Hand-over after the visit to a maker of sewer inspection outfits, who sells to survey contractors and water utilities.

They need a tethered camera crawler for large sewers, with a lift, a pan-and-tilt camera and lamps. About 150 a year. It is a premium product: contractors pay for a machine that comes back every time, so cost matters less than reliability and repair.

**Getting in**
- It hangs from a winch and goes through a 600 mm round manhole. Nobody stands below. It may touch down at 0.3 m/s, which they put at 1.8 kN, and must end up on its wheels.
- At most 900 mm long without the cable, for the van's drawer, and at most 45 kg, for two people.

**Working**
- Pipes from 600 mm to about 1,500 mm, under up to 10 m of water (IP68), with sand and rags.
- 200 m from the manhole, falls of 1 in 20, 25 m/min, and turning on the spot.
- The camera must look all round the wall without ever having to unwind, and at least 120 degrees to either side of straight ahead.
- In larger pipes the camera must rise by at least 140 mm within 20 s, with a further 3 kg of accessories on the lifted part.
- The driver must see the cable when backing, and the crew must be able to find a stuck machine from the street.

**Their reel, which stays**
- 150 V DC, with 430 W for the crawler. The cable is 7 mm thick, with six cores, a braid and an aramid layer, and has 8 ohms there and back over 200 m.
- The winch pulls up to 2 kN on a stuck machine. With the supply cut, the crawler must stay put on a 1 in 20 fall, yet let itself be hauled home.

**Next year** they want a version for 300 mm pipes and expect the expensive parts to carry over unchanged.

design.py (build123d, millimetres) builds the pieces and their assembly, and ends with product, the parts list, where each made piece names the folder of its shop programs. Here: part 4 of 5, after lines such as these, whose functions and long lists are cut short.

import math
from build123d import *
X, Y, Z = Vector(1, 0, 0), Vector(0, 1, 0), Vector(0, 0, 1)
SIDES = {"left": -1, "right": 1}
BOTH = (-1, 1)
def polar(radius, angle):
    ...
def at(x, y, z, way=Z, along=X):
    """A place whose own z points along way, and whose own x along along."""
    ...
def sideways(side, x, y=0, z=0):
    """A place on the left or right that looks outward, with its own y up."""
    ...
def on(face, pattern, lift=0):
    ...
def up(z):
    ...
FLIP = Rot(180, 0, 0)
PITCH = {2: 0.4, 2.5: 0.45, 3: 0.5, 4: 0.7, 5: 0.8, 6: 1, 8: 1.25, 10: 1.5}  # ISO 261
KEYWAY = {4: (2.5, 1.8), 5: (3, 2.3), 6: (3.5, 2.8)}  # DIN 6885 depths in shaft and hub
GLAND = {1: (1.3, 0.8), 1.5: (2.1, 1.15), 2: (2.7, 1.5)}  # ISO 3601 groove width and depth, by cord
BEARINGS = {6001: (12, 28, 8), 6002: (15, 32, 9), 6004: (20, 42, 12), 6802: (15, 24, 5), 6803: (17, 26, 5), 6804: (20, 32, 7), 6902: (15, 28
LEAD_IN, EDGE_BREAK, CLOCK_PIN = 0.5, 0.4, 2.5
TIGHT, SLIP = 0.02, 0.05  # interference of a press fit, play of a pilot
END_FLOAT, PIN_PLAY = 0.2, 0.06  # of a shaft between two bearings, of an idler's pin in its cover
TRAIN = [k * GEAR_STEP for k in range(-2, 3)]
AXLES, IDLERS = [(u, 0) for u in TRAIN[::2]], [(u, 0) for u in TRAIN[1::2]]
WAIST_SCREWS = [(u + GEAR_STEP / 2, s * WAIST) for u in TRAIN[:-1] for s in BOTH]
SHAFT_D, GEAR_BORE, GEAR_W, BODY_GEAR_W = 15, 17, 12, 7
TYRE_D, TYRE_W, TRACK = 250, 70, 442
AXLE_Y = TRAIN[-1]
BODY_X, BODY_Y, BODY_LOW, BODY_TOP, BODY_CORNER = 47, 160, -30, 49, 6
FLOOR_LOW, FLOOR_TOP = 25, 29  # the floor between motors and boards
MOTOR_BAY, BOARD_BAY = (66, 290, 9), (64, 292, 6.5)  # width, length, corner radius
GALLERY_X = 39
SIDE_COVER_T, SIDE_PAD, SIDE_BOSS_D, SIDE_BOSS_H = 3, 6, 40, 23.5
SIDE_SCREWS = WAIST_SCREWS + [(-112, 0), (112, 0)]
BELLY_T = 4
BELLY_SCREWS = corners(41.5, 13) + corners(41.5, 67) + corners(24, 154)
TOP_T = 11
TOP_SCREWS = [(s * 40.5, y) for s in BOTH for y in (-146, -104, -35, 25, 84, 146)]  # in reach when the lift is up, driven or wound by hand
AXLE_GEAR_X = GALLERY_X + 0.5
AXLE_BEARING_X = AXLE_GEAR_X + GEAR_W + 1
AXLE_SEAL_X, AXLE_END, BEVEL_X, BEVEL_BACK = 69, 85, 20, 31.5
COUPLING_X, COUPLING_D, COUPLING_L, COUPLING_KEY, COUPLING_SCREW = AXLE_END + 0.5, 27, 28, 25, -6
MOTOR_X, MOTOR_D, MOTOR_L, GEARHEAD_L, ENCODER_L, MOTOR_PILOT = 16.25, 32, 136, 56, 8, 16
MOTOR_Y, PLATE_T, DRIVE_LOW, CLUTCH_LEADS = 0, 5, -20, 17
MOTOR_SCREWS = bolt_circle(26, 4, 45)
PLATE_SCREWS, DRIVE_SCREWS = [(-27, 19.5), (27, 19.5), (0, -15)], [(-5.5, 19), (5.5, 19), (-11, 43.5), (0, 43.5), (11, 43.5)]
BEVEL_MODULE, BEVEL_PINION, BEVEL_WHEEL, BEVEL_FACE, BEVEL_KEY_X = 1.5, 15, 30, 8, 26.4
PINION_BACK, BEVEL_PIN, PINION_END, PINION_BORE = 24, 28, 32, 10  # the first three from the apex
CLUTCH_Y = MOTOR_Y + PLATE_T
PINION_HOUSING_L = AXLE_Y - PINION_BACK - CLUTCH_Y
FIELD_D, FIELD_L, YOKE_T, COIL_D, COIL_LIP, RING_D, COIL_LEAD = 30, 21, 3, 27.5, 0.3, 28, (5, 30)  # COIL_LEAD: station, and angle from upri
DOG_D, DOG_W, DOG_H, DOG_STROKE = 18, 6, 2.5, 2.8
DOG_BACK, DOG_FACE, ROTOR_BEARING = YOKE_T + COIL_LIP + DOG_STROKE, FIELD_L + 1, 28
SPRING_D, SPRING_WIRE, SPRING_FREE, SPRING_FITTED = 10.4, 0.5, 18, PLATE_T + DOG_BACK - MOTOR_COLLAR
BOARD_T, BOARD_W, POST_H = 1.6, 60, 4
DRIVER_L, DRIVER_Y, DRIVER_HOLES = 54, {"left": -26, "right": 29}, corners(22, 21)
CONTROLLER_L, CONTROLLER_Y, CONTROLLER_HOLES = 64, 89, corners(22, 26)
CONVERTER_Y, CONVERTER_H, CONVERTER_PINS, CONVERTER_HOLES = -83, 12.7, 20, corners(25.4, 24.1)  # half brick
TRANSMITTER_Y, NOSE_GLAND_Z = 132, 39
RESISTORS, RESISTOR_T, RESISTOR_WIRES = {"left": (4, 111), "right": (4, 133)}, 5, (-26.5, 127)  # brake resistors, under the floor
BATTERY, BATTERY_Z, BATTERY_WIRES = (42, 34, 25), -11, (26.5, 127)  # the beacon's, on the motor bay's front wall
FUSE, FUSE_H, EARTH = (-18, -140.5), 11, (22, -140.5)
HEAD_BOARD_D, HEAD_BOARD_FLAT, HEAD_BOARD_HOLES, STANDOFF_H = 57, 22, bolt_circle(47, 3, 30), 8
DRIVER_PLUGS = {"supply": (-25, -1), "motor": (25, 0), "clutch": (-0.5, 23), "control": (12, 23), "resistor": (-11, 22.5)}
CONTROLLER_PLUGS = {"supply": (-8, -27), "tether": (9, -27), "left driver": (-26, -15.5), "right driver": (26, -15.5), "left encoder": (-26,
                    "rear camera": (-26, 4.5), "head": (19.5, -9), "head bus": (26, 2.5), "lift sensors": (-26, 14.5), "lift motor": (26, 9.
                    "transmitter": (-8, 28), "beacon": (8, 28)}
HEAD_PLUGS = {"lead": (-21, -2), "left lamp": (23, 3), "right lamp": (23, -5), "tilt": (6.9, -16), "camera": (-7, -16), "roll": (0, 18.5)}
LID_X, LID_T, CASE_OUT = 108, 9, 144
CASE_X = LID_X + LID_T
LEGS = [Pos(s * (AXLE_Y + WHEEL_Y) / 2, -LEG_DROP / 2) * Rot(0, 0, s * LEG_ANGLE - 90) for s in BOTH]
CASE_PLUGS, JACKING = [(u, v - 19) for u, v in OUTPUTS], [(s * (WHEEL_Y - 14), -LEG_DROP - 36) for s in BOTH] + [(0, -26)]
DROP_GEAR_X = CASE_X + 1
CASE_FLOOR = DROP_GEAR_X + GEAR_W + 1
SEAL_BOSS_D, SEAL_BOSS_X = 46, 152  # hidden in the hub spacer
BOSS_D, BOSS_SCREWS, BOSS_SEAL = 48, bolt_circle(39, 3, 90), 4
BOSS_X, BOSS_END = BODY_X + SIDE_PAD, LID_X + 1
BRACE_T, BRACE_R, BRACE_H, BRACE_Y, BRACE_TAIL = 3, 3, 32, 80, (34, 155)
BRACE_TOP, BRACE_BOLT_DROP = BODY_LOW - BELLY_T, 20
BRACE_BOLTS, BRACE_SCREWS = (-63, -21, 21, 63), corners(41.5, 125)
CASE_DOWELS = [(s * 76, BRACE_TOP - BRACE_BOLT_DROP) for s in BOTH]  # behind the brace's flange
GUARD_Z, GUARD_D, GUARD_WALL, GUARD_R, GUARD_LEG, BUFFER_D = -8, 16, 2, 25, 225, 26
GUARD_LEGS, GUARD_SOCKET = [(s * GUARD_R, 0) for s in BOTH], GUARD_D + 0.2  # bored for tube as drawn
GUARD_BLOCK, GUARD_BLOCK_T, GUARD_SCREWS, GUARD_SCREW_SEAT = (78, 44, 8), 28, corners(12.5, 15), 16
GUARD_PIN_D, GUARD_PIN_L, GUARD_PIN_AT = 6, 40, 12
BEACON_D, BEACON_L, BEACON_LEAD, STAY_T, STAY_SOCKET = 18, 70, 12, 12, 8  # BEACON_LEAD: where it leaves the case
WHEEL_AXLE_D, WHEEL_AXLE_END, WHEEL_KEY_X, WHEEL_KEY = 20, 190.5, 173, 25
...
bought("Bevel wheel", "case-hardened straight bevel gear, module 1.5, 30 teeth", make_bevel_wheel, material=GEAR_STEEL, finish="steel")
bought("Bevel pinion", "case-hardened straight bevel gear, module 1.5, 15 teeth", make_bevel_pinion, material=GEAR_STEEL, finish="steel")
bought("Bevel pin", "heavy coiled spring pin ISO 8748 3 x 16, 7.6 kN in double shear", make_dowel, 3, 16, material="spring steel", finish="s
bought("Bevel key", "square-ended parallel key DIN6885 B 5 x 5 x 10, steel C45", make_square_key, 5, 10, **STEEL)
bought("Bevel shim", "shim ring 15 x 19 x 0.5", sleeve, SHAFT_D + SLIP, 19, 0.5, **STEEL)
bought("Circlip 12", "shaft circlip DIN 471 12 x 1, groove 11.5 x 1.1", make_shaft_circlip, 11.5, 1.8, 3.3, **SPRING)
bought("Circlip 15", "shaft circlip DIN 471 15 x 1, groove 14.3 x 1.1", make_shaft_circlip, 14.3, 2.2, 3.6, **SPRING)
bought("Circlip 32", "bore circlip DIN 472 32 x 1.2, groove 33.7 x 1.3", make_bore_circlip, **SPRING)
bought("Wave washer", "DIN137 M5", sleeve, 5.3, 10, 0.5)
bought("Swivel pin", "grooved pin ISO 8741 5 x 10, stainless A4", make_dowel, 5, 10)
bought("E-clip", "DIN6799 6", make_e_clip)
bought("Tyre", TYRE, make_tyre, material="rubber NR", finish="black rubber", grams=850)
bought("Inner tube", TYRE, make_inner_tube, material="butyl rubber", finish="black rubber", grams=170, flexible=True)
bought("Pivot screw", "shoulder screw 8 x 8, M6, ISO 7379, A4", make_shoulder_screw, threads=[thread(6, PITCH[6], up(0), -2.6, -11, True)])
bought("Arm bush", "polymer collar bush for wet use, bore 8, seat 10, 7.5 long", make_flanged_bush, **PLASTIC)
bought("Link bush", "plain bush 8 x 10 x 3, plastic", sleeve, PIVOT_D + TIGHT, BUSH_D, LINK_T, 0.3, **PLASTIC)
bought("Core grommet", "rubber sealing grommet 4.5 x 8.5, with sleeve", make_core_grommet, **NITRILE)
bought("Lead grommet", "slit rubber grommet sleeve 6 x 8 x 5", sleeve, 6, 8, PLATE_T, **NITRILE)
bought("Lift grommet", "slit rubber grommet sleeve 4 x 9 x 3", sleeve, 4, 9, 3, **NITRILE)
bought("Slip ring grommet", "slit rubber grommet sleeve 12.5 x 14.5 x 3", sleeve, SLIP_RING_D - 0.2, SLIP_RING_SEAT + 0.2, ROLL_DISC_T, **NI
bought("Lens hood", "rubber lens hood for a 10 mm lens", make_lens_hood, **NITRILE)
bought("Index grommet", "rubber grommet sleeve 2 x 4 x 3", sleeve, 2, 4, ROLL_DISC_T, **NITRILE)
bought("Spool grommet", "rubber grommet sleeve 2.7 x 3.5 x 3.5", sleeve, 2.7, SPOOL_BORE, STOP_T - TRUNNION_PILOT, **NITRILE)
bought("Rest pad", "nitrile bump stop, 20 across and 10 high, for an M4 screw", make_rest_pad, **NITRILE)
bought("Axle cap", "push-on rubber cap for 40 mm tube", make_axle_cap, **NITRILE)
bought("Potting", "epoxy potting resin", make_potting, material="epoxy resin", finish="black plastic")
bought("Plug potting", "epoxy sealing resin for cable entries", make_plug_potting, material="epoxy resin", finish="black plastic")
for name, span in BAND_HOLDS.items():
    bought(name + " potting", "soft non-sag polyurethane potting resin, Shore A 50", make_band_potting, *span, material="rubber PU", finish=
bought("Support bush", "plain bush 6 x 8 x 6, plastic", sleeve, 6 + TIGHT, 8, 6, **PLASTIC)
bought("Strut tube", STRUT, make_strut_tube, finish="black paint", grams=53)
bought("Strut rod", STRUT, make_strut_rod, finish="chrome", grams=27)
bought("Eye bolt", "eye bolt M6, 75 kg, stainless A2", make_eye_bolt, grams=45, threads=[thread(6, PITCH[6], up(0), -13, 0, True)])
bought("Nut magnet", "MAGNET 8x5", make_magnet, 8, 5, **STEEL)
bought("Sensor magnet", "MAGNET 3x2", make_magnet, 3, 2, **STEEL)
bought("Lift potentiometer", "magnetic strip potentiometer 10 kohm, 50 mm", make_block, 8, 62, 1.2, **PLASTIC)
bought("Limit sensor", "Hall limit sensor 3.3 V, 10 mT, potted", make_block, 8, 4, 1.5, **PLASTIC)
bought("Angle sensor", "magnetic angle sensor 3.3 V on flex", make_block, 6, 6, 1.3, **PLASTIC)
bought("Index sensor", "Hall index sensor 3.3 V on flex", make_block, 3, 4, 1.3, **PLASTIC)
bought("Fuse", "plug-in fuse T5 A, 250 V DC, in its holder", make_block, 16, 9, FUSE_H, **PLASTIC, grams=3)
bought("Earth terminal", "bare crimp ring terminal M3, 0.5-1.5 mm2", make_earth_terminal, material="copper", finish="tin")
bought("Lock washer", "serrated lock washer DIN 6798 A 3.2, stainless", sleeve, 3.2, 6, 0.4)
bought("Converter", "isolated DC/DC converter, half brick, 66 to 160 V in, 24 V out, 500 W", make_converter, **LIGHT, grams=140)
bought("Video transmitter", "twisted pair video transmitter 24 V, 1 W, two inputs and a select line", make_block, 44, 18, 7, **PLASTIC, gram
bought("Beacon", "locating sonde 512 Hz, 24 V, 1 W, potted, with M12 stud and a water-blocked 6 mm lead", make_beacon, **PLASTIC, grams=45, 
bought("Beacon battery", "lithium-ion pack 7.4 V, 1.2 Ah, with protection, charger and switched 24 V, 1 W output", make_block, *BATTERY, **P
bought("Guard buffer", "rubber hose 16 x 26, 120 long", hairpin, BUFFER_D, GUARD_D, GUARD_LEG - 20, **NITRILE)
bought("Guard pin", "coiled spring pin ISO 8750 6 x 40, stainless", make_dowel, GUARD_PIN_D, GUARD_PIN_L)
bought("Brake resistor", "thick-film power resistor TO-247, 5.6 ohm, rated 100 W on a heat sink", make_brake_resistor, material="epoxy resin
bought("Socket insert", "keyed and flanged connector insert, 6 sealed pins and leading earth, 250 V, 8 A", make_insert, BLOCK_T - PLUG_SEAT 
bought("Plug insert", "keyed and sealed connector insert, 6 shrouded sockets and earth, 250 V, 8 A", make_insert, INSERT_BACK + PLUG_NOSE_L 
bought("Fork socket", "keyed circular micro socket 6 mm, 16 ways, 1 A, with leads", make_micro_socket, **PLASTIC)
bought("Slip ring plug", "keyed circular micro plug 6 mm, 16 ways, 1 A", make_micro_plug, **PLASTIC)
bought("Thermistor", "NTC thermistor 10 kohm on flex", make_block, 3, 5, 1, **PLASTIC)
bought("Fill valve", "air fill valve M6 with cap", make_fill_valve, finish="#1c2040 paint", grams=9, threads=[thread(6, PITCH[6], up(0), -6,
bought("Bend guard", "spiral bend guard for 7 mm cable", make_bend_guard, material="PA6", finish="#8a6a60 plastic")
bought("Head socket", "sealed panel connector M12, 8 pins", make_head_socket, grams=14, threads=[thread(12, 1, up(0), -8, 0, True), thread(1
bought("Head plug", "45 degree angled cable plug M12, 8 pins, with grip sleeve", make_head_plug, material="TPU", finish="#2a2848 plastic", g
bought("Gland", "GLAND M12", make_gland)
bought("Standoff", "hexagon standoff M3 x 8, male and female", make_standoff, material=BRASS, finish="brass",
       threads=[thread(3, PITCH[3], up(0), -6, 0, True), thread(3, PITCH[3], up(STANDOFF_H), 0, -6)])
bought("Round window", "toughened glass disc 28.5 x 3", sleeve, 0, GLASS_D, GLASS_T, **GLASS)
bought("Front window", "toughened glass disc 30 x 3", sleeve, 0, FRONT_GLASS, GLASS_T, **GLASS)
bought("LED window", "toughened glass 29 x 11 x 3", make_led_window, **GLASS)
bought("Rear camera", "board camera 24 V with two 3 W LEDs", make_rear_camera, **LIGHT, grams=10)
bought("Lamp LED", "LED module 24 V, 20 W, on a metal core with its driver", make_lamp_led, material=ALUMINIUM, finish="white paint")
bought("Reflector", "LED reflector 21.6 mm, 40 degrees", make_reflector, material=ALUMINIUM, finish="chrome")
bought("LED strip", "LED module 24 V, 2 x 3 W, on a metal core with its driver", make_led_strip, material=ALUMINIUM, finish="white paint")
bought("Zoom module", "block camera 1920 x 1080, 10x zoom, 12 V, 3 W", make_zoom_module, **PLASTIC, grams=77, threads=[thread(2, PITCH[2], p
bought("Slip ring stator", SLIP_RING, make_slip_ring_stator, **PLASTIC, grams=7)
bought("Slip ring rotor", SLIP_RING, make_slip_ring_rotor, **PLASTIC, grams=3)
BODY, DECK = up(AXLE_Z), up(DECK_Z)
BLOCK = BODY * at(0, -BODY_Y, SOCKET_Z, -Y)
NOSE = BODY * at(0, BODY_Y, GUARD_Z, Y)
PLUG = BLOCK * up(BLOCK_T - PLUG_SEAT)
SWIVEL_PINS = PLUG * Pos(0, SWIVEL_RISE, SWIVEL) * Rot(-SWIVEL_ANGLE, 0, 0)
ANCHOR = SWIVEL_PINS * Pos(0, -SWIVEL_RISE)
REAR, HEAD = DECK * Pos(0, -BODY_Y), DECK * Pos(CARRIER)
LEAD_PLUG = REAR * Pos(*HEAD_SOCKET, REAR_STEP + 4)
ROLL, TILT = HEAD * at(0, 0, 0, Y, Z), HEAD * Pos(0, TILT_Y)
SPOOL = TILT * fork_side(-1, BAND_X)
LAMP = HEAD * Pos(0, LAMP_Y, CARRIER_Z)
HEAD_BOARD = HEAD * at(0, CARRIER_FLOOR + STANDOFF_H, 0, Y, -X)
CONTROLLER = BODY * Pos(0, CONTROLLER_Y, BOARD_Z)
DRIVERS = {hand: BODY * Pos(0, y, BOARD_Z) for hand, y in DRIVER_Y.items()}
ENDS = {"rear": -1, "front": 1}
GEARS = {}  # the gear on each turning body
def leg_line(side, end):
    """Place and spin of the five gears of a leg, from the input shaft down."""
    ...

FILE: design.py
def fit_gallery(hand, side, housing):
    """Three axles and two idlers in one flank, and its cover."""
    out, shafts = side * X * 70, {}
    for y, name in zip(TRAIN, ("rear axle", "rear idler", "middle axle", "front idler", "front axle")):
        line = BODY * sideways(side, 0, y)
        body = joint(f"{hand} {name}", "frame", line * up(GALLERY_X), -X)
        if "idler" in name:
            place = line * up(AXLE_GEAR_X) * Rot(0, 0, meshed(0, 0))
            fit("Body idler pin", line * up(GALLERY_X - 5.5), out, press=housing)
            begin_group()
            GEARS[body] = fit("Body idler", place, body=body)
            fit("Body needle cup", place, out, body=body, press=GEARS[body])
        else:
            number = 6902 if y > 0 else 6803
            ring = fit_bearing(number, line * up(GALLERY_X - BEARINGS[number][2]), out, body, housing)
            begin_group()
            shaft = fit("Drive axle" if y > 0 else "Body axle", line * up(GALLERY_X), body=body, press=ring)
            fit_key(line, GEAR_BORE + TIGHT, 5, 10, AXLE_GEAR_X + GEAR_W / 2, body)
            GEARS[body] = fit("Axle gear", line * up(AXLE_GEAR_X), -out, body=body, press=shaft)
            shafts[body] = line, shaft
        end_group(body, out)
    flank = BODY * sideways(side, BODY_X)
    lay_seal("Gallery seal", 2, [flank])
    for body, (line, shaft) in shafts.items():
        pressed(shaft, fit_bearing(6002, line * up(AXLE_BEARING_X), out, body))
    begin_group()
    cover = fit("Side cover", flank)
    fit("Lip seal 15", on(flank, AXLES, AXLE_SEAL_X - 7 - BODY_X), -out, press=cover)
    end_group(f"{hand} side cover", out)
    screws("Button", 4, 10, on(flank, SIDE_SCREWS, SIDE_COVER_T))
    fit("Axle cap", flank * up(SIDE_PAD + 2), out, press=cover)


def fit_bevel_wheel(hand, side):
    line, body, down = BODY * sideways(side, 0, AXLE_Y), f"{hand} front axle", Z * -70
    moves = side * X * -15.5, down
    fit("Bevel shim", line * up(BEVEL_BACK), *moves, body=body)
    for s in BOTH:
        fit("Bevel key", line * at(s * (SHAFT_D / 2 - KEYWAY[5][0]), 0, BEVEL_KEY_X, s * X, Z), axis(line, s * X) * 3.1, side * X * -2, down, body=body)
    wheel = fit("Bevel wheel", line * up(MOTOR_X), *moves, body=body)
    fit("Circlip 15", line * up(BEVEL_X - 1), side * X * -6, down, body=body)
    return body, wheel


def drive_line(side):
    return BODY * at(side * MOTOR_X, CLUTCH_Y, 0, Y, Z)


def fit_pinion(side, body, housing, wheel):
    line, ahead = drive_line(side), Y * 60
    rear = fit_bearing(6802, line * up(ROTOR_BEARING), -ahead, body, housing)
    begin_group()
    rotor = fit("Clutch rotor", line, body=body, press=rear)
    pinion = fit("Bevel pinion", BODY * at(side * MOTOR_X, AXLE_Y, 0, -Y, -side * X), ahead, body=body, press=rotor)
    fit("Bevel pin", BODY * Pos(side * MOTOR_X, AXLE_Y - BEVEL_PIN, -8), Z * 40, body=body, press=pinion)
    pressed(pinion, fit_bearing(6903, line * up(PINION_HOUSING_L - BEARINGS[6903][2]), -ahead, body, housing))
    end_group(f"pinion of the {body}", ahead)
    fit("Circlip 15", line * up(ROTOR_BEARING - END_FLOAT - 1), -ahead, body=body)
    couple((body, pinion), wheel, -side * BEVEL_WHEEL / BEVEL_PINION)
    return rotor


def fit_clutch(hand, side, body, rotor):
    """Drawn engaged, as it stands without current."""
    line, ahead = drive_line(side), Y * 40
    seat_z, pot = DOG_BACK - SPRING_FITTED, line * Rot(0, 0, -side * COIL_LEAD[1])
    slide = joint(f"{hand} clutch", body, line * up(DOG_BACK), Y, "slide", range=[-DOG_STROKE, 0])
    begin_group()
    field = fit("Clutch field", pot)
    coil = fit("Clutch coil", pot * up(YOKE_T), ahead, glue=field)
    fit("Clutch ring", pot * up(FIELD_L - YOKE_T), ahead, press=field)
    end_group(f"{hand} clutch field", ahead)
    spring = fit("Clutch spring", line * up(seat_z), ahead, body=body)
    dog = fit("Clutch dog", line, ahead, body=slide)
    SPRINGS.append({"copy": spring, "from": way(body, line, (0, 0, seat_z))[0], "to": way(slide, line, (0, 0, DOG_BACK))[0]})
    STOPS.extend({"joint": slide, "at": end, "between": [dog, other]} for end, other in ((0, rotor), (-DOG_STROKE, coil)))
    return dog


def fit_motors(wheels):
    """Pinions, clutches and motors go in from below as one, then forward into mesh."""
    plate, rotors = BODY * at(0, MOTOR_Y, 0, Y, -X), {}
    begin_group()
    housing = fit("Pinion housing", plate * up(PLATE_T))
    for hand, side in SIDES.items():
        rotors[hand] = fit_pinion(side, joint(f"{hand} pinion", "frame", drive_line(side) * up(ROTOR_BEARING), Y), housing, wheels[hand])
    begin_group()
    fit("Lead grommet", plate * Pos(0, CLUTCH_LEADS), Y * 20, glue=fit("Motor plate", plate))
    for hand, side in SIDES.items():
        face = drive_line(side) * up(-PLATE_T)
        body = joint(f"{hand} motor", "frame", face, Y)
        put([copy("Drive motor shaft", face, body), copy("Drive motor", face)], Y * -40)
        screws("Countersunk", 3, 10, on(face, MOTOR_SCREWS, PLATE_T))
        couple((body, fit_clutch(hand, side, body, rotors[hand])), (f"{hand} pinion", rotors[hand]), 1)
    end_group("motors", Y * -40)
    screws("Cap", 4, 12, [place * FLIP for place in on(plate, PLATE_SCREWS)])
    end_group("drives", Y * -8, Z * -70)
    screws("Countersunk", 4, 12, on(BODY, DRIVE_SCREWS, FLOOR_TOP))


def fit_electronics(housing):
    above, floor = Z * 40, BODY * up(FLOOR_TOP)
    fit("Converter", floor * Pos(0, CONVERTER_Y), above)
    screws("Cap", 3, 16, on(floor * Pos(0, CONVERTER_Y), CONVERTER_HOLES, CONVERTER_H))
    for piece, place, holes in [("Driver board", place, DRIVER_HOLES) for place in DRIVERS.values()] + [("Controller board", CONTROLLER, CONTROLLER_HOLES)]:
        fit(piece, place, above)
        screws("Cap", 3, 8, on(place, holes, BOARD_T))
    fit("Fuse", floor * Pos(*FUSE), above, glue=housing)
    fit("Earth terminal", floor * Pos(*EARTH) * Rot(0, 0, 180), above)  # on a spot that is masked from anodising
    fit("Lock washer", on(floor, [EARTH], 0.75), above)
    screws("Cap", 3, 5, on(floor, [EARTH], 0.75 + 0.4))
    fit("Video transmitter", floor * Pos(0, TRANSMITTER_Y), above, glue=housing)
    fit_sealed("Gland", 12, BODY * at(0, BODY_Y, NOSE_GLAND_Z, Y))
    fit("Lead grommet", on(BODY, [RESISTOR_WIRES, BATTERY_WIRES], FLOOR_LOW), above, glue=housing)
    resistors = [place * FLIP for place in on(BODY, RESISTORS.values(), FLOOR_LOW)]
    fit("Brake resistor", resistors, Z * -70)  # on thermal paste
    screws("Cap", 3, 8, [place * up(RESISTOR_T) for place in resistors])
    fit("Beacon battery", BODY * at(0, MOTOR_BAY[1] / 2, BATTERY_Z, -Y), Y * -8, Z * -70, glue=housing)  # on tape, so that it can be changed


def fit_guard():
    block = fit("Guard block", NOSE, Y * 40)
    screws("Cap", 6, 25, on(NOSE, GUARD_SCREWS, GUARD_SCREW_SEAT))
    fit("Beacon", NOSE * up(GUARD_BLOCK_T), Y * 40)
    stay = NOSE * up(GUARD_BLOCK_T + BEACON_L - STAY_SOCKET)
    begin_group()
    guard = fit("Nose guard", NOSE)
    put([copy("Guard buffer", NOSE, glue=guard)], along=guard)
    fit("Beacon stay", stay, Y * -120)
    end_group("nose guard", Y * 110)
    pins = [copy("Guard pin", NOSE * at(x, -GUARD_PIN_L / 2, GUARD_PIN_AT, Y), press=block) for x, _ in GUARD_LEGS]
    JOINS.extend([pin, guard, "press"] for pin in pins)
    put(pins, Z * -60)
    screws("Set", 4, 6, [stay * at(x, GUARD_D / 2 + 6, STAY_T / 2, Y) for x, _ in GUARD_LEGS])


def fit_connector_block():
    begin_group()
    block = fit("Connector block", BLOCK)
    begin_group()
    fit("Socket insert", PLUG * up(-PLUG_NOSE_L))
    roll_on(19.5, 1.5, BLOCK * up(INSERT_SEAL))
    end_group("socket insert", Y * 30)
    fit(dowel(PLUG_PIN_D, PLUG_PIN_SUNK + PLUG_COLLAR), on(PLUG, PLUG_PIN, -PLUG_PIN_SUNK), Y * -30, press=block)
    fit_sealed("Fill valve", 6, BLOCK * Pos(*FILL_VALVE, BLOCK_T))
    screws("Set", 4, 4, [BLOCK * at(FILL_VALVE[0], BLOCK_TOP, AIR_WAY, Y)])  # plugs the air way; its thread sealant is not drawn
    lay_seal(o_ring(34, 2), 2, [BLOCK * FLIP])
    end_group("connector block", Y * -40)
    screws("Cap", 5, 30, on(BLOCK, BLOCK_SCREWS, BLOCK_T - 7))


def fit_belly():
    belly = BODY * up(BODY_LOW) * FLIP
    lay_seal("Belly seal", 2, [belly])
    fit("Bottom cover", belly, Z * -30)
    screws("Countersunk", 4, 10, on(belly, BELLY_SCREWS, BELLY_T))
    fit("Brace", BODY * up(BRACE_TOP), Z * -50)
    screws("Button", 5, 16, on(belly, BRACE_SCREWS, BELLY_T + BRACE_T))


def fit_deck():
    """The cover gets its units on the bench; their leads go through it and are plugged in before it is lowered."""
    top = BODY * up(BODY_TOP)
    lay_seal("Top seal", 2, [top])
    begin_group()
    cover = fit("Top cover", top)
    strip = fit("Lift potentiometer", top * Pos(0, SENSOR_Y, SENSOR_RECESS) * FLIP, Z * -20, glue=cover)
    fit("Limit sensor", [top * Pos(0, y, SENSOR_RECESS - 1.2) * FLIP for y in LIMITS], Z * -20, glue=strip)
    lay_seal(o_ring(14, 2), 2, on(DECK, DECK_WIRES))
    for rail in RAILS:
        fit("Wear strip", DECK * rail * up(-RAIL_SUNK), Z * 20)
        screws("Countersunk", 3, 8, on(DECK * rail, RAIL_SCREWS, RAIL_T - RAIL_SUNK))
    fit_lift_drive()
    fit_rear_camera()
    end_group("deck", Z * 60)
    screws("Cap", 4, 16, on(DECK, TOP_SCREWS, -4.5))


def close_port(port, body):
    way = axis(port) * 40
    lay_seal(o_ring(23, 1.5), 1.5, [port * up(-BEZEL_T - GLASS_T)], body)
    fit("Round window", port * up(-BEZEL_T - GLASS_T), way, body=body)
    fit("Bezel", port * up(-BEZEL_T), way, body=body)


def fit_rear_camera():
    port = REAR * at(0, 0, REAR_WINDOW_Z, -Y)
    housing = fit("Rear housing", REAR, Z * 10, Y * -100)
    screws("Cap", 4, 20, on(REAR, REAR_SCREWS + REAR_LONG_SCREW, REAR_FOOT))
    fit("Rear camera", port * up(-PORT_DEPTH), Y * -40, glue=housing)
    fit("Lens hood", port * up(8 - PORT_DEPTH), Y * -40)
    close_port(port, "frame")
    fit_sealed("Head socket", 12, REAR * Pos(*HEAD_SOCKET, REAR_STEP))


def fit_lift_drive():
    line = DECK * at(0, 0, SCREW_Z, Y)
    face, front, rear, ahead = line * up(LIFT_MOTOR_Y), line * up(LIFT_FRONT), line * up(LIFT_REAR) * FLIP, Y * 110
    screw, nut = joint("lift screw", "frame", front, Y), joint("lift", "frame", DECK * Pos(NUT), Y, "slide", range=[NUT_ENDS[1] - NUT_ENDS[0], 0])
    begin_group()
    housing = fit("Lift housing", DECK)
    fit("Lift grommet", DECK * Pos(*LIFT_WIRES), Z * -20, glue=housing)
    put([copy("Lift motor shaft", face, screw), copy("Lift motor", face)], -ahead)
    screws("Cap", 2.5, 6, on(face, LIFT_MOTOR_SCREWS, 3))
    begin_group()
    fit("Tunnel plug", rear)
    roll_on(28.5, 1.5, rear * up(-1.2))
    end_group("tunnel plug", Y * -20)
    begin_group()
    spindle = fit("Lift screw", front, body=screw)
    pressed(spindle, fit_bearing(6001, front * up(-8), ahead, screw, housing))
    fit("Circlip 12", front, ahead, body=screw)
    end_group("lift screw", Y * 40)
    begin_group()
    cap = fit("Seal cap", front)
    fit("Lip seal 12", front * up(1.5), Y * -20, press=cap)
    lay_seal(o_ring(30, 1.5), 1.5, [front * FLIP])
    end_group("seal cap", ahead)
    screws("Cap", 3, 14, on(front, CAP_SCREWS, CAP_T))
    bellows = fit("Rear bellows", line * up(BELLOWS["Rear"][0]), ahead, glue=cap)
    slider = fit("Lift nut", DECK * Pos(NUT), Y * 40, body=nut, glue=bellows)
    fit("Nut magnet", DECK * Pos(0, NUT.Y, MAGNET_Z), Z * -20, body=nut, glue=slider)
    bellows = fit("Front bellows", line * up(BELLOWS["Front"][0]), ahead, glue=slider)
    begin_group()
    support = fit("Screw support", DECK * Pos(0, SUPPORT_Y), glue=bellows)
    fit("Support bush", line * up(SUPPORT_Y - SUPPORT_T / 2), Y * -20, press=support)
    end_group("screw support", Y * 30)
    end_group("lift drive", Z * 60)
    screws("Cap", 4, 12, on(DECK, LIFT_SCREWS, LIFT_FOOT))
    screws("Cap", 4, 30, on(DECK * Pos(0, SUPPORT_Y), SUPPORT_SCREWS, SCREW_SEAT) + on(DECK, CHEEK_SCREWS, SCREW_SEAT))
    fit("Rest pad", on(DECK, REST_PADS), Z * 30)  # a knock on the folded head goes into the deck, not the screw
    screws("Cap", 4, 8, on(DECK, REST_PADS, PAD_SEAT))
    fit("Eye bolt", DECK * Pos(0, UPPER_PIVOT.Y, CHEEK_H) * Rot(0, 0, 90), Z * 40)
    couple((screw, spindle), (nut, slider), -360 / PITCH[10])


def fit_camera_motor(face, body, base, wall, spin):
    shaft = put([copy("Camera motor shaft", face * Rot(0, 0, spin), joint(body, base, face, axis(face))), copy("Camera motor", face, base)], axis(face) * -90)
    screws("Countersunk", 2, wall + 3, on(face, SMALL_MOTOR_SCREWS, wall), base)
    return body, fit("Camera pinion", face * up(SMALL_SHAFT_L - FINE_W) * Rot(0, 0, spin), axis(face) * 20, body=body, glue=shaft)


def fit_optics(tilt):
    face = TILT * at(0, HEAD_FACE, 0, Y)
    shelf, pane, ahead = face * up(-SHELF), FRONT_T - PANE_SEAT + 0.1, Y * 70
    begin_group()
    bracket = fit("Camera bracket", shelf, body=tilt)
    fit("Zoom module", shelf, -ahead, body=tilt)
    screws("Cap", 2, 5, on(shelf, ZOOM_SCREWS, BRACKET_T), tilt)
    fit("Thermistor", shelf * Pos(*THERMISTOR, BRACKET_T), ahead, body=tilt, glue=bracket)
    end_group("zoom module", ahead)
    screws("Cap", 2, 5, on(shelf, BRACKET_SCREWS, BRACKET_T), tilt)
    lay_seal("Window seal", 1.5, [face], tilt)
    begin_group()
    plate = fit("Front plate", face, body=tilt)
    fit("LED strip", on(face, STRIPS, FRONT_T - LED_DEPTH), ahead, body=tilt, glue=plate)
    fit("LED window", on(face, STRIPS, pane), ahead, body=tilt, glue=plate)  # the water presses each pane onto its ledge
    fit("Front window", face * up(pane), ahead, body=tilt, glue=plate)
    end_group("front plate", ahead)
    screws("Countersunk", 2.5, 16, on(face, FRONT_SCREWS, FRONT_T), tilt)


def fit_fork(roll, tilt):
    """The socket's leads are drawn in while the head is empty and both covers are off."""
    fork, junction = fit("Fork", TILT, body=roll), TILT * at(0, FORK_REAR + JUNCTION_DEPTH, JUNCTION_Z, -Y)
    socket = fit("Fork socket", junction, Y * -30, body=roll, glue=fork)
    fit(dowel(STOP_PIN_D, 8), on(TILT * fork_side(-1, FORK_FLOOR), STOP_PINS, -4.5), X * -40, body=roll, press=fork)
    begin_group()
    fit("Camera head", TILT, body=tilt)
    for side in BOTH:
        fit(o_ring(15.2, 1), TILT * fork_side(side, TRUNNION_X + GLAND[1][1] / 2), side * X * 20, body=tilt)
    end_group("camera head", Y * 90)
    for side, piece, thick, screw in ((-1, "Stop plate", STOP_T + SPOOL_H, 30), (1, "Tilt gear", FINE_W + 0.5, 25)):
        line, out = TILT * fork_side(side, 0), side * X * 40
        fit("Lip seal 17", line * up(FORK_IN + 1), out, body=roll, press=fork)
        begin_group()  # a stepped sleeve presses the inner ring onto the standing trunnion; both then go into the fork by the outer ring
        trunnion = fit("Trunnion", line * up(TRUNNION_X), body=tilt)
        pressed(trunnion, fit_bearing(6803, line * up(FORK_FLOOR - 5), out, tilt, fork, roll))
        end_group(f"trunnion of the {piece.lower()}", out)
        gear = tilt, fit(piece, line * up(FORK_FLOOR), out, body=tilt)
        screws("Countersunk", 2.5, screw, on(line, TRUNNION_SCREWS, FORK_FLOOR + thick), tilt)
    fit("Spool grommet", SPOOL * up(TRUNNION_PILOT - STOP_T), -out, body=tilt, glue="Stop plate-1")
    # With the head looking ahead, the band is wound into its well, dry-lubricated with PTFE, tried at both stops, and potted in both slots, flush with spool and fence.
    put([copy("Spool potting", SPOOL, tilt, glue="Stop plate-1")], in_place="poured")
    put([copy("Fork potting", SPOOL * Pos(0, -BAND_EXIT), roll, glue=fork)], in_place="poured")
    driver, teeth, spin = gear, FINE_GEAR, 0
    for name, y in zip(("tilt idler", "second tilt idler"), TILT_IDLERS):
        pin, spin = line * Pos(y, 0, FORK_FLOOR), meshed(spin, 180, teeth, FINE_IDLER)
        fit(dowel(4, 12), pin * up(-5.5), out, body=roll, press=fork)
        middle = name, fit("Tilt idler", pin * up(0.5) * Rot(0, 0, spin), out, body=joint(name, roll, pin, X))
        couple(middle, driver, -teeth / FINE_IDLER)
        driver, teeth = middle, FINE_IDLER
    pinion = fit_camera_motor(line * Pos(TILT_MOTOR_Y, 0, TILT_MOTOR_X), "tilt motor", roll, FORK_FLOOR - TILT_MOTOR_X, meshed(spin, 180, FINE_IDLER, PINION))
    couple(pinion, driver, -FINE_IDLER / PINION)
    fit_optics(tilt)
    fit("Sensor magnet", line * up(FORK_FLOOR + FINE_W - 1.5), out, body=tilt, glue=gear[1])  # this one is magnetised across
    for hand, side in SIDES.items():
        face = TILT * fork_side(side, FORK_FACES[side])
        lay_seal("Fork seal", 1.5, [face], roll)
        begin_group()
        cover = fit("Fork cover", face, body=roll)
        if side > 0:
            fit("Angle sensor", face * up(FORK_RECESS) * FLIP, -out, body=roll, glue=cover)
        end_group(f"{hand} fork cover", side * out)
        screws("Countersunk", 2.5, 8, on(face, FORK_COVER_SCREWS, FORK_COVER_T), roll)
    fit("Slip ring plug", junction, Y * -30, body=roll, press=socket)  # it has passed through the loose roll shaft


def fit_camera(lifted):
    """The camera is built from its roll housing forward to the head, then the roll drive goes in from behind."""
    roll = joint("camera roll", lifted, ROLL * up(FORK_Y), Y)
    tilt = joint("camera tilt", roll, TILT, X, range=[-TILT_RANGE, TILT_RANGE])
    ahead, station = Y * 70, lambda y: ROLL * up(y)
    housing = fit("Roll housing", station(CARRIER_L), body=lifted)
    rear = fit_bearing(6804, station(ROLL_BEARING_Y), ahead, roll, housing, lifted)
    fit("Bearing spacer", station(ROLL_BEARING_Y + 7), ahead, body=lifted)
    fit("Shaft spacer", station(ROLL_BEARING_Y + 7), ahead, body=roll)
    front = fit_bearing(6804, station(ROLL_CLIP_Y - 7), ahead, roll, housing, lifted)
    fit("Circlip 32", station(ROLL_CLIP_Y), ahead, body=lifted)
    fit("Lip seal 25", station(ROLL_FRONT - 7), ahead, body=lifted, press=housing)
    begin_group()
    fit_fork(roll, tilt)
    lay_seal(o_ring(35, 1.5), 1.5, [station(FORK_Y) * FLIP], roll)
    begin_group()
    shaft, face = fit("Roll shaft", station(ROLL_BEARING_Y), body=roll), station(DISC_Y + ROLL_DISC_T)
    stator = put([copy("Slip ring stator", face, lifted), copy("Slip ring rotor", face, roll, glue=shaft)], -ahead)
    end_group("roll shaft", -ahead)
    screws("Countersunk", 3, 10, on(station(FORK_Y - ROLL_FLANGE_T) * FLIP, FORK_SCREWS), roll)
    fit_key(ROLL, SHAFT_D, 5, 10, (ROLL_GEAR_Y + ROLL_BEARING_Y) / 2, roll)
    end_group("fork", ahead)
    pressed(shaft, rear, front)  # a tube through the housing's open back bears the rear inner ring, and the spacer the front one, so the balls take no load
    begin_group()
    gear = fit("Roll gear", station(ROLL_GEAR_Y), body=roll)
    fit("Sensor magnet", station(ROLL_GEAR_Y) * Pos(-INDEX_R, 0), -ahead, body=roll, glue=gear)
    end_group("roll gear", -ahead)
    fit("Circlip 15", station(ROLL_GEAR_Y - 1) * Rot(0, 0, -90), -ahead, body=roll)
    begin_group()
    disc = fit("Motor disc", station(DISC_Y), body=lifted)
    pinion = fit_camera_motor(station(DISC_Y) * Pos(ROLL_MOTOR_R, 0), "roll motor", lifted, ROLL_DISC_T, meshed(0, 0, FINE_GEAR, PINION))
    fit("Index grommet", station(DISC_Y) * Pos(*INDEX_WIRE), ahead, body=lifted, glue=disc)
    fit("Index sensor", face * Pos(-INDEX_R, 0), ahead, body=lifted, glue=disc)
    end_group("roll drive", -ahead)
    screws("Cap", 3, 8, on(station(DISC_Y) * FLIP, DISC_SCREWS), lifted)
    pressed(stator, fit("Slip ring grommet", station(DISC_Y), -ahead, body=lifted, press=disc))  # so the disc comes off again over the slip ring
    roll_on(62.5, 2, station(CARRIER_L - SPIGOT_SEAL + GLAND[2][0] / 2), lifted)
    couple(pinion, (roll, gear), -FINE_GEAR / PINION)


def fit_head(lifted):
    ahead = Y * 60
    carrier = fit("Carrier", HEAD, body=lifted)
    fit_sealed("Gland", 12, HEAD * at(LEAD_GLAND[0], 0, LEAD_GLAND[1], -Y), lifted)
    fit_sealed("Fill valve", 6, HEAD * at(HEAD_VALVE[0], 0, HEAD_VALVE[1], -Y), lifted)
    fit("Standoff", on(HEAD_BOARD, HEAD_BOARD_HOLES, -STANDOFF_H), ahead, body=lifted)
    fit("Head board", HEAD_BOARD, ahead, body=lifted)
    screws("Cap", 3, 6, on(HEAD_BOARD, HEAD_BOARD_HOLES, BOARD_T), lifted)
    fit(dowel(CLOCK_PIN, 6), on(ROLL, ROLL_PIN, CARRIER_L - 3.5), ahead, body=lifted, press=carrier)
    begin_group()
    fit("Lamp head", LAMP, body=lifted)
    for x, z in LAMPS:
        port = LAMP * at(x, LAMP_Y, z, Y)
        floor = port * up(-PORT_DEPTH)
        led = fit("Lamp LED", floor, ahead, body=lifted)
        screws("Button", 3, 5, on(floor, LED_SCREWS, BOARD_T), lifted)
        fit("Reflector", floor * up(BOARD_T), ahead, body=lifted, glue=led)
        close_port(port, lifted)
    lay_seal(o_ring(9, 1.5), 1.5, [place * FLIP for place in on(LAMP, LAMP_WIRES)], lifted)
    end_group("lamp head", Z * 40)
    screws("Cap", 5, 45, on(LAMP, LAMP_SCREWS, LAMP_H - 9), lifted)
    # the lamps are plugged in before the camera closes the carrier
    begin_group()
    fit_camera(lifted)
    end_group("camera", ahead)
    for place in [sideways(side, 0) for side in BOTH] + [FLIP]:
        screws("Set", 4, 6, [HEAD * Pos(0, CARRIER_L - LOCK_Y) * place * up(ROLL_SPIGOT / 2 + 5)], lifted)


def pinned(side, x, point, toward):
    """The place of a flat link beside the lift, from one pin toward another."""
    return DECK * at(side * x, point.Y, point.Z, side * X, (toward - point).normalized())


def fit_lift():
    lift = joint("upper arms", "frame", DECK * Pos(UPPER_PIVOT), X)
    lifted = joint("head carrier", lift, DECK * Pos(UPPER_PIVOT + ARM_L * ARM_WAY), X)
    crank = DECK * Pos(CROSS_PIN)
    begin_group()
    pin = fit("Cross pin", crank * sideways(1, 0), body=lift)
    for hand, side in SIDES.items():
        out, place = side * X * 50, pinned(side, LINK_X, CROSS_PIN, NUT)
        link = joint(f"{hand} link", lift, place, X)
        begin_group()
        fit("Link bush", on(place, [(0, 0), (LINK_L, 0)]), out, body=link, press=fit("Push link", place, body=link))
        end_group(link, out)
        loop(link, "lift", place * Pos(LINK_L, 0))
    end_group("links", Z * 90)
    for hand, side in SIDES.items():
        out = side * X * 50
        fit("Link pin", DECK * Pos(NUT) * sideways(side, TUNNEL_X), out, body="lift")
        fit("Pin spacer", crank * sideways(side, LINK_X + LINK_T + 0.1), out, body=lift)
        top, foot = pinned(side, STRUT_X, CROSS_PIN, STRUT_FOOT), pinned(side, STRUT_X, STRUT_FOOT, CROSS_PIN)
        tube = joint(f"{hand} strut", lift, top, X)
        rod = joint(f"{hand} strut rod", tube, foot, axis(top, X), "slide")
        put([copy("Strut tube", top, tube), copy("Strut rod", foot, rod)], out)
        loop(rod, "frame", foot)
        fit("Pin spacer", crank * sideways(side, STRUT_X + EYE_T / 2 + 0.1), out, body=lift)
        fit("Pivot screw", DECK * Pos(STRUT_FOOT) * sideways(side, SUPPORT_X), out)
    begin_group()
    fit_head(lifted)
    end_group("head", Z * 100)
    for hand, side in SIDES.items():
        out = side * X * 50
        for piece, pivot in (("Upper arm", UPPER_PIVOT), ("Lower arm", LOWER_PIVOT)):
            place = pinned(side, ARM_X, pivot, pivot + ARM_WAY)
            body = lift if pivot is UPPER_PIVOT else joint(f"{hand} lower arm", "frame", place, X)
            eyes = on(place, [(0, 0), (ARM_L, 0)])
            begin_group()
            arm = fit(piece, place, body=body)
            fit("Arm bush", eyes, -out, body=body, press=arm)
            end_group(f"{hand} {piece.lower()}", out)
            for eye, base in zip(eyes, ("frame", lifted)):
                fit("Pivot screw", eye * up(CHEEK_X - ARM_X), out, body=base)
            if body != lift:
                loop(body, lifted, eyes[1])
        fit("E-clip", crank * sideways(side, CLIP_X + SLIP) * Rot(0, 0, -90), Z * 60, body=lift)

def fit_side_case(hand, side):
    """Built on the bench, open side up, then slid onto the body's axles. Each shaft gets its gear and both bearings under the press first;
    the case is warmed to 80 C, which opens its seats by 0.04 or more, so that the outer rings drop in with no load on the balls."""
    inward, face = side * X * -110, BODY * sideways(side, CASE_X)
    for name, end in ENDS.items():
        line, body = BODY * sideways(side, 0, end * AXLE_Y), f"{hand} {name} axle"
        fit_key(line, SHAFT_D, 5, COUPLING_KEY, COUPLING_X, body)
        fit("Coupling", line * up(COUPLING_X), -inward, body=body)
        screws("Set", 4, 4, [line * at(SHAFT_D / 2 + 6, 0, COUPLING_X + COUPLING_SCREW, X, Z)], body)
    begin_group()
    case, shafts = fit("Side case", face), []
    for name, end in ENDS.items():
        bodies = [f"{hand} {name} axle"] + [f"{hand} {name} drop idler {k}" for k in (1, 2, 3)] + [f"{hand} {name} wheel"]
        lines, train = list(leg_line(side, end)), []
        fit("Lip seal 20", lines[-1] * up(SEAL_BOSS_X - 8.5), inward, press=case)
        for line, body in zip(lines[1:], bodies[1:]):
            joint(body, "frame", line * up(CASE_FLOOR), -X)
        for line, body in zip(lines[::-1], bodies[::-1]):  # from the wheel up: its bearing lies under the last idler's teeth
            if "idler" in body:
                fit("Drop idler pin", line * up(CASE_FLOOR - 20), inward, press=case)
                begin_group()
                gear = fit("Drop idler", line * up(DROP_GEAR_X), body=body)
                fit("Drop needle cup", line * up(DROP_GEAR_X), -inward, body=body, press=gear)
            else:
                wheel = "wheel" in body
                begin_group()
                shaft = fit("Wheel axle" if wheel else "Input shaft", line * up(CASE_X), body=body)
                fit_key(line, GEAR_BORE + TIGHT, 5, 10, DROP_GEAR_X + GEAR_W / 2, body)
                gear = fit("Drop gear", line * up(DROP_GEAR_X), inward, body=body, press=shaft)
                pressed(shaft, fit_bearing(6004 if wheel else 6002, line * up(CASE_FLOOR), -inward, body, case))
                pressed(shaft, fit_bearing(6902, line * up(CASE_X - 7), inward, body))
                shafts.append((line, body, wheel))
            end_group(f"gear of the {body}", inward)
            train.insert(0, (body, gear))
        for driver, follower in zip(train[::-end], train[::-end][1:]):
            couple(follower, driver, -1)
    fit(dowel(6, 16), on(face, CASE_DOWELS, -8), inward, press=case)
    lay_seal("Gallery seal", 2, [face * leg * FLIP for leg in LEGS])
    lay_seal("Web seal", 2, [face * Rot(0, 180, 0)])
    begin_group()
    fit("Case lid", face * up(-LID_T))
    for line, body, wheel in shafts:
        if not wheel:
            lay_seal(o_ring(45, 1), 1, [line * up(BOSS_END) * FLIP])
            begin_group()
            fit("Lip seal 15", line * up(BOSS_END) * FLIP, -inward, press=fit("Boss", line * up(BOSS_X)))
            roll_on(39.5, 1.5, line * up(BOSS_X + BOSS_SEAL + GLAND[1.5][0] / 2))
            end_group(f"boss of the {body}", inward)
            screws("Countersunk", 4, 16, on(line, BOSS_SCREWS, CASE_X))
    end_group(f"{hand} lid", inward)
    screws("Countersunk", 4, 16, [place * FLIP for place in in_legs(face * up(-LID_T), WAIST_SCREWS)])
    plugs = [place * FLIP for place in on(face, CASE_PLUGS, -LID_T)]
    lay_seal(o_ring(5, 1), 1, plugs)
    screws("Button", 5, 8, plugs)
    end_group(f"{hand} side case", -inward)
    screws("Button", 8, 25, [BODY * sideways(-side, BRACE_T - LID_X, y, BRACE_TOP - BRACE_BOLT_DROP) for y in BRACE_BOLTS])
    train = [(body, gear) for body, gear in GEARS.items() if body.startswith(hand)][::-1]
    for driver, follower in zip(train, train[1:]):
        couple(follower, driver, -1)


def fit_wheel(body, line):
    middle, out = line * up(TRACK / 2), axis(line) * 90
    fit_key(line, WHEEL_AXLE_D, 6, WHEEL_KEY, WHEEL_KEY_X, body)
    begin_group()
    fit("Inner rim", middle, body=body)
    fit("Hub spacer", line * up(SPACER_X), -out, body=body)
    screws("Cap", 6, 16, on(middle, HUB_SCREWS, -RIM_W / 2), body)
    put([copy("Tyre", middle, body), copy("Inner tube", middle, body)], out)
    fit("Outer rim", middle, out, body=body)
    screws("Cap", 5, 16, on(middle, RIM_SCREWS, RIM_WEB), body)
    end_group(body, out)
    screws("Cap", 8, 20, [middle * up(-RIM_W / 2)], body)


def fit_tether():
    swivel = joint("tether swivel", "frame", SWIVEL_PINS, -X, range=[-SWIVEL_ANGLE, 90 - SWIVEL_ANGLE], holds_by=["Wave washer-1", "Tether anchor-1"])
    begin_group()
    plug = fit("Plug body", PLUG)
    fit("Core grommet", PLUG * Pos(0, CORE_Y), Y * 40, press=plug)
    roll_on(21.4, 1.5, PLUG * up(-3.05))
    fit("Sleeve nut", PLUG * up(PLUG_COLLAR), Y * -70)
    begin_group()
    cone = fit("Anchor cone", ANCHOR, body=swivel)
    put([copy("Potting", ANCHOR, swivel, glue=cone)], in_place="poured")
    fit("Bend guard", ANCHOR * up(GUARD_SEAT), axis(ANCHOR) * 30, body=swivel, glue=cone)
    fit("Tether anchor", ANCHOR, axis(ANCHOR) * -30, body=swivel)
    for side in BOTH:
        fit("Wave washer", SWIVEL_PINS * at(side * ANCHOR_FLATS / 2, 0, 0, side * X, Z), side * X * 10)
    end_group("anchor", Z * 50)
    for side in BOTH:
        fit("Swivel pin", SWIVEL_PINS * at(side * CORE_SLOT / 2, 0, 0, side * X, Z), side * X * 30, press=plug)
    put([copy("Plug potting", PLUG, glue=plug)], in_place="poured")
    fit("Plug insert", PLUG * up(0.2 - PLUG_NOSE_L) * FLIP * Rot(0, 0, 180), Y * 30, glue=plug)
    end_group("tether plug", Y * -40)


def fit_robot():
    housing = fit("Body", BODY)
    for hand, side in SIDES.items():
        fit_gallery(hand, side, housing)
    fit_motors({hand: fit_bevel_wheel(hand, side) for hand, side in SIDES.items()})
    fit_electronics(housing)
    fit_connector_block()
    fit_belly()
    fit_guard()
    fit_deck()
    fit_lift()
    fit("Head plug", LEAD_PLUG, Z * 70)
    for hand, side in SIDES.items():
        fit_side_case(hand, side)
    for hand, side in SIDES.items():
        for name, end in ENDS.items():
            fit_wheel(f"{hand} {name} wheel", list(leg_line(side, end))[-1])
    fit_tether()


def copies(piece):
    maker, *sizes = MAKERS[piece]
    shape = maker(*sizes)
    return [place * shape for place in PLACES[piece]]


def way(body, frame, *points):
    return [[body, tuple((frame * Pos(p)).position)] for p in points]


def cable(d, *runs, finish="black rubber"):
    return {"d": d, "finish": finish, "through": [point for run in runs for point in run]}


def inside(*points):
    return way("frame", BODY, *points)


def to_plug(board, plugs, name, body="frame", pin=0):
    """The top of a plug; pin: how far from its middle a single lead enters. The supply plugs lie across their boards."""
    u, v = (pin, 0) if name == "supply" else (0, pin)
    return way(body, board * Pos(*plugs[name]), (u, v, BOARD_T + 7))


def controller(name, pin=0):
    return to_plug(CONTROLLER, CONTROLLER_PLUGS, name, pin=pin)


def driver(hand, name, pin=0):
    return to_plug(DRIVERS[hand], DRIVER_PLUGS, name, pin=pin)


def head_board(name, pin=0):
    return to_plug(HEAD_BOARD, HEAD_PLUGS, name, "head carrier", pin)


def lane(x, *ys):
    """A run under the top cover."""
    return inside(*[(x, y, BODY_TOP - 3) for y in ys])


def from_deck(u, v):
    """Down through the top cover, and forward under it."""
    return inside((u, v, BODY_TOP + TOP_T), (u, v, BODY_TOP + 3), (u, v + 7, BODY_TOP - 3))


def to_resistor(hand, side, lead):
    """Down through the floor's grommet, and round to one lead of a brake resistor."""
    (u, v), (x, y) = RESISTOR_WIRES, RESISTORS[hand]
    return inside(*[(u + lead, v + side, z) for z in (FLOOR_TOP + 5, FLOOR_LOW, FLOOR_LOW - 6)], (u + 5, (v + y) / 2 + 3 * lead, FLOOR_LOW - 13), (x - 20, y + 5 * lead, FLOOR_LOW - RESISTOR_T / 2))


def to_battery(side):
    """Down through the floor's other grommet, and onto the beacon's battery."""
    (u, v), top = BATTERY_WIRES, BATTERY_Z + BATTERY[1] / 2
    return inside(*[(u, v + side, z) for z in (FLOOR_TOP + 5, FLOOR_LOW, FLOOR_LOW - 6)], (u - 5.5, v + side, top + 5), (u - 9.5, v + side, top))


def in_head(*points):
    return way("head carrier", HEAD, *points)


def in_fork(*points):
    return way("camera roll", TILT, *points)


def into_head(d, place):
    """One lead of the band, by its place from the flange: past the fence, round the spiral, into the spool and through the trunnion; in the bores all share one line"""
    z, bend, (u, v) = BAND_LIFT + place * FINE_LEAD + d / 2, BAND_BEND * d / ZOOM_LEAD, FORK_WIRES
    nose, knee = Vector(BAND_BEND, -BAND_BEND, z), Vector(bend, 0, z - bend)
    sweep, inner = 360 * BAND_TURNS + 45, math.hypot(nose.X, nose.Y) + BAND_BEND
    run = [(u + 2, -v, z - 2), (u + 8, -v - 1, z), *[(y, -BAND_EXIT, z) for y in (FENCE_BACK - 10, *BAND_HOLDS["Fork"], -7)]]
    spiral = [(*polar(BAND_EXIT + (inner - BAND_EXIT) * a / sweep, a - 90), z) for a in range(0, sweep, 25)]
    inward = [nose + polar(BAND_BEND, a) for a in range(-45, 90, 45)]
    down = [knee + Vector(0, 0, bend).rotate(Axis.Y, -a) for a in (0, 30, 60, 90)]
    return way("camera roll", SPOOL, *run, *spiral) + way("camera tilt", SPOOL, *inward, *down) + way("camera tilt", TILT, (-FORK_FLOOR, 0, 0), (-29, 0, 0), (-20, 0, 0))


# Rails
#   150 V DC, 3.6 A at peak: from the isolated surface unit through tether and fuse to the converter (90 %), which then gets 121 V behind 200 m (8 ohms).
#   The emergency stop on the reel cuts it. The tether's braid earths the body at a screw of its own, and all its cores are insulated for 250 V.
#   The braid carries no load current; a second lead from its contact to the controller's ground makes it the return of the RS-485 pair.
#   24 V, 21 A: from the converter by a red and a black lead each to both driver boards and the controller, and by the head lead (2.7 A, two pins a pole) to the head board.
#   Its load is 12 A rated and 16 A at peak: motors 8 or 12, head 2.7, lift 0.9, rear camera, transmitter and beacon 0.4.
#   Each board in the body has a T6.3 A fuse at its inlet. Behind the controller's: head lead 4 A, rear camera and transmitter 1 A, beacon 0.25 A.
#   On the head board: each front lamp 1.25 A, and 0.75 A for the 24 V that crosses the slip ring.
#   12 V, 0.5 A: made on the head board for the zoom module.   3.3 V, 0.5 A: made on the controller and on the head board.
# Loads and inputs
#   Drive motors (4 A): the MOSFET bridge of each driver board, by the motor leads. A shunt in that lead opens the whole bridge, which holds 6 A at stall and in braking.
#   Brake resistors (4.7 A in pulses): the chopper of each driver board, by the resistor leads. It runs on what the motor returns, and keeps the rail under 27 V.
#   The controller allows both sides together only 4 A each forward, and halts them when the nose lifts by 10 degrees, so a snagged tether cannot rear the crawler.
#   Clutch coils (1 A for 0.2 s, then 0.25 A; switched at rest, while the motors rock the dogs free): the clutch switch of each driver board, by the clutch leads.
#   Without current the dogs stay in: the drag of the 222:1 gearing, about 40 N, holds the crawler, and the tether can still pull it back.
#   Above 0.58 m/s the choppers brake it; the tyres slide before either resistor takes 50 W.
#   The motors' encoders, the lift's potentiometer and limit sensors: controller inputs, by their own leads. Its watchdog halts all drives when RS-485 falls silent.
#   Lift motor (0.9 A) and its encoder: the controller's DRV8871, by the lift leads.   Rear lamps: a MOSFET on the controller.
#   Beacon (1 W): the switched output of its battery, on the controller's command. Once armed, the battery keeps it sending when the 24 V fails; a normal switch-off disarms it first.
#   The battery charges with 3 W, and only while the wheels rest.
#   Roll and tilt motors (0.15 A), their encoders, index and angle sensor: two DRV8871 and inputs of the head board; tilt through the slip ring.
#   Front lamps (1.7 A) and the camera's LEDs (0.5 A): MOSFETs on the head board, which dims them when its own sensor or the zoom module's thermistor passes 50 C.
#   A pressure sensor on the controller watches the body's fill, and one on the head board the head's.
#   Video runs by twisted pairs to the transmitter, and from there to the tether; a third core in its lead lets the controller choose front or rear.
CONVERTER_TOP, CONVERTER_IN, CONVERTER_OUT = FLOOR_TOP + CONVERTER_H + 2, CONVERTER_Y - CONVERTER_PINS, CONVERTER_Y + CONVERTER_PINS
SOCKET_BACK, MOTOR_BACK = -BODY_Y, MOTOR_Y - MOTOR_L + ENCODER_L
THROUGH_ROLL = way("camera roll", HEAD, (0, DISC_Y + ROLL_DISC_T + 7, 0), (0, FORK_Y - 12, -1), (0, FORK_Y - 2, -0.5), (0, FORK_Y + 3, 2.5), (0, FORK_Y + 6, 8.5),
                   (0, FORK_Y + JUNCTION_DEPTH - 4, JUNCTION_Z))
SOCKET_LEADS = FORK_REAR + JUNCTION_DEPTH + MICRO_L
ACROSS_FORK = {side: in_fork((0, SOCKET_LEADS, JUNCTION_Z), *[(side * x, *FORK_WIRES) for x in (5, 18, FORK_FLOOR)]) for side in BOTH}
PAST_ZOOM = way("camera tilt", TILT, (-17, 3, -2), (-17, 12, -8), (-16.8, 21, -9), (-16, 24.5, -9))
HEAD_LEAD = (way("frame", LEAD_PLUG * OUTLET, (0, 0, OUTLET_L), (0, 0, OUTLET_L + 5)) + way("upper arms", DECK, (17, 0, 107))
             + in_head(*[(LEAD_GLAND[0], y, LEAD_GLAND[1]) for y in (-24, 0, CARRIER_FLOOR - 8)]))
BEACON_CABLE = inside((0, BODY_Y - 8, NOSE_GLAND_Z), (0, BODY_Y + 6, NOSE_GLAND_Z), (0, BODY_Y + 21, NOSE_GLAND_Z), (0, BODY_Y + 34.5, NOSE_GLAND_Z - 5.5),
                      *[(0, BODY_Y + GUARD_BLOCK_T + BEACON_LEAD, z) for z in (NOSE_GLAND_Z - 19, GUARD_Z + BEACON_D / 2)])
LAMP_LEADS = [(hand, u + s * 1.4, v, s * 0.75) for hand, (u, v) in zip(SIDES, LAMP_WIRES) for s in BOTH]
POLES = {-1: "red rubber", 1: "black rubber"}
CABLES = [
    cable(TETHER_D, way("tether swivel", ANCHOR, (0, 0, JACKET_END), (0, 0, 100), (0, 0, 135)), way("frame", up(0), (0, -400, 383), (0, -490, 442), (0, -640, 552), (0, -760, 672)), finish="#d2602a rubber"),
    cable(CORE_D, way("frame", PLUG, *[(0, CORE_Y, z) for z in (INSERT_BACK, RESIN_END, PLUG_EXIT, SWIVEL - 18)]),
          way("tether swivel", ANCHOR, (0, 0, 0), (0, 0, ANCHOR_EXIT - 10), (0, 0, ANCHOR_EXIT), (0, 0, JACKET_END))),
    cable(1.5, inside((-4, SOCKET_BACK, SOCKET_Z + 3), (-4, -145, SOCKET_Z + 4), (-5, FUSE[1], FLOOR_TOP + 4), (FUSE[0] + 8, FUSE[1], FLOOR_TOP + 6)), finish="red rubber"),
    cable(1.5, inside((FUSE[0] + 4, FUSE[1] + 4.5, FLOOR_TOP + 8), (-12, -122, 42), (-10, -113, 45.5), (-8, CONVERTER_IN, CONVERTER_TOP)), finish="red rubber"),
    cable(1.5, inside((0, SOCKET_BACK, SOCKET_Z), (4, -146, SOCKET_Z + 4), (7, EARTH[1], FLOOR_TOP + 1.7), (EARTH[0] - 9, EARTH[1], FLOOR_TOP + 1.7)), finish="green rubber"),
    cable(1.5, inside((-3, SOCKET_BACK, SOCKET_Z), (-3, -135, SOCKET_Z), (6, -123, 32), (8, -115, 44.5), (8, CONVERTER_IN, CONVERTER_TOP))),
    cable(1.5, inside((3, SOCKET_BACK, SOCKET_Z + 2), (3, -135, SOCKET_Z + 2), (3, -125, 36)), lane(3, -113, -50, 45), controller("tether")),
    cable(1, inside((0, SOCKET_BACK, SOCKET_Z), (5, -136, SOCKET_Z + 1), (5, -125, 36)), lane(5, -113, -50, 45), controller("tether"), finish="green rubber"),
    cable(1.5, inside((0, SOCKET_BACK, SOCKET_Z + 4), (0, -136, SOCKET_Z + 4), (1, -127, 37)), lane(1, -115, -50, 20, 115), inside((1, TRANSMITTER_Y, FLOOR_TOP + 7))),
    *[cable(2.5, inside((8 * s, CONVERTER_OUT, CONVERTER_TOP)), lane(x + 1.25 * s, -52, y), end, finish=colour) for s, colour in POLES.items()
      for x, y, end in ((-19, -39, driver("left", "supply", 1.75 * s)), (-13, 6, driver("right", "supply", 1.75 * s)), (-8, 45, controller("supply", 2.5 * s)))],
    *[cable(2.5, inside((side * MOTOR_X + 3 * s, MOTOR_BACK, 14), (side * 13 + 1 + 2 * s, -132, 19), (x - 4 + 1.5 * s, -128, 33)), lane(x + 1.25 * s, -112, DRIVER_Y[hand] - 20),
            driver(hand, "motor", -3.75 * s), finish=colour) for (hand, side), x in zip(SIDES.items(), (10.5, 15.5)) for s, colour in POLES.items()],
    *[cable(1.5, inside((side * 20, MOTOR_BACK - 4, 10.5), (side * 20, -131, 20), (side * 20, -127, 33)), lane(side * 30, -114, -40, 68), controller(f"{hand} encoder")) for hand, side in SIDES.items()],
    *[cable(1, way("frame", drive_line(side) * Rot(0, 0, -side * COIL_LEAD[1]), *[(r, pin, COIL_LEAD[0]) for r in (COIL_D / 2, FIELD_D / 2 + 1)]),
            inside((side * 2, CLUTCH_Y + 2, CLUTCH_LEADS), (side, MOTOR_Y, CLUTCH_LEADS), (side, -15, 18), (side * 2 - 3, -60, 18), (side * 2 - 15, -110, 19), (side * 2 - 17, -121, 32)),
            lane(side * 2 - 18, -111, DRIVER_Y[hand]), driver(hand, "clutch", pin)) for hand, side in SIDES.items() for pin in (-0.8, 0.8)],
    *[cable(1.5, driver(hand, "resistor", s), lane(side * 2 + s - 19, DRIVER_Y[hand] + 38, 112), to_resistor(hand, side, s), finish="white rubber") for hand, side in SIDES.items() for s in BOTH],
    *[cable(2, driver(hand, "control"), lane(side * 17, 61), controller(f"{hand} driver"), finish="grey rubber") for hand, side in SIDES.items()],
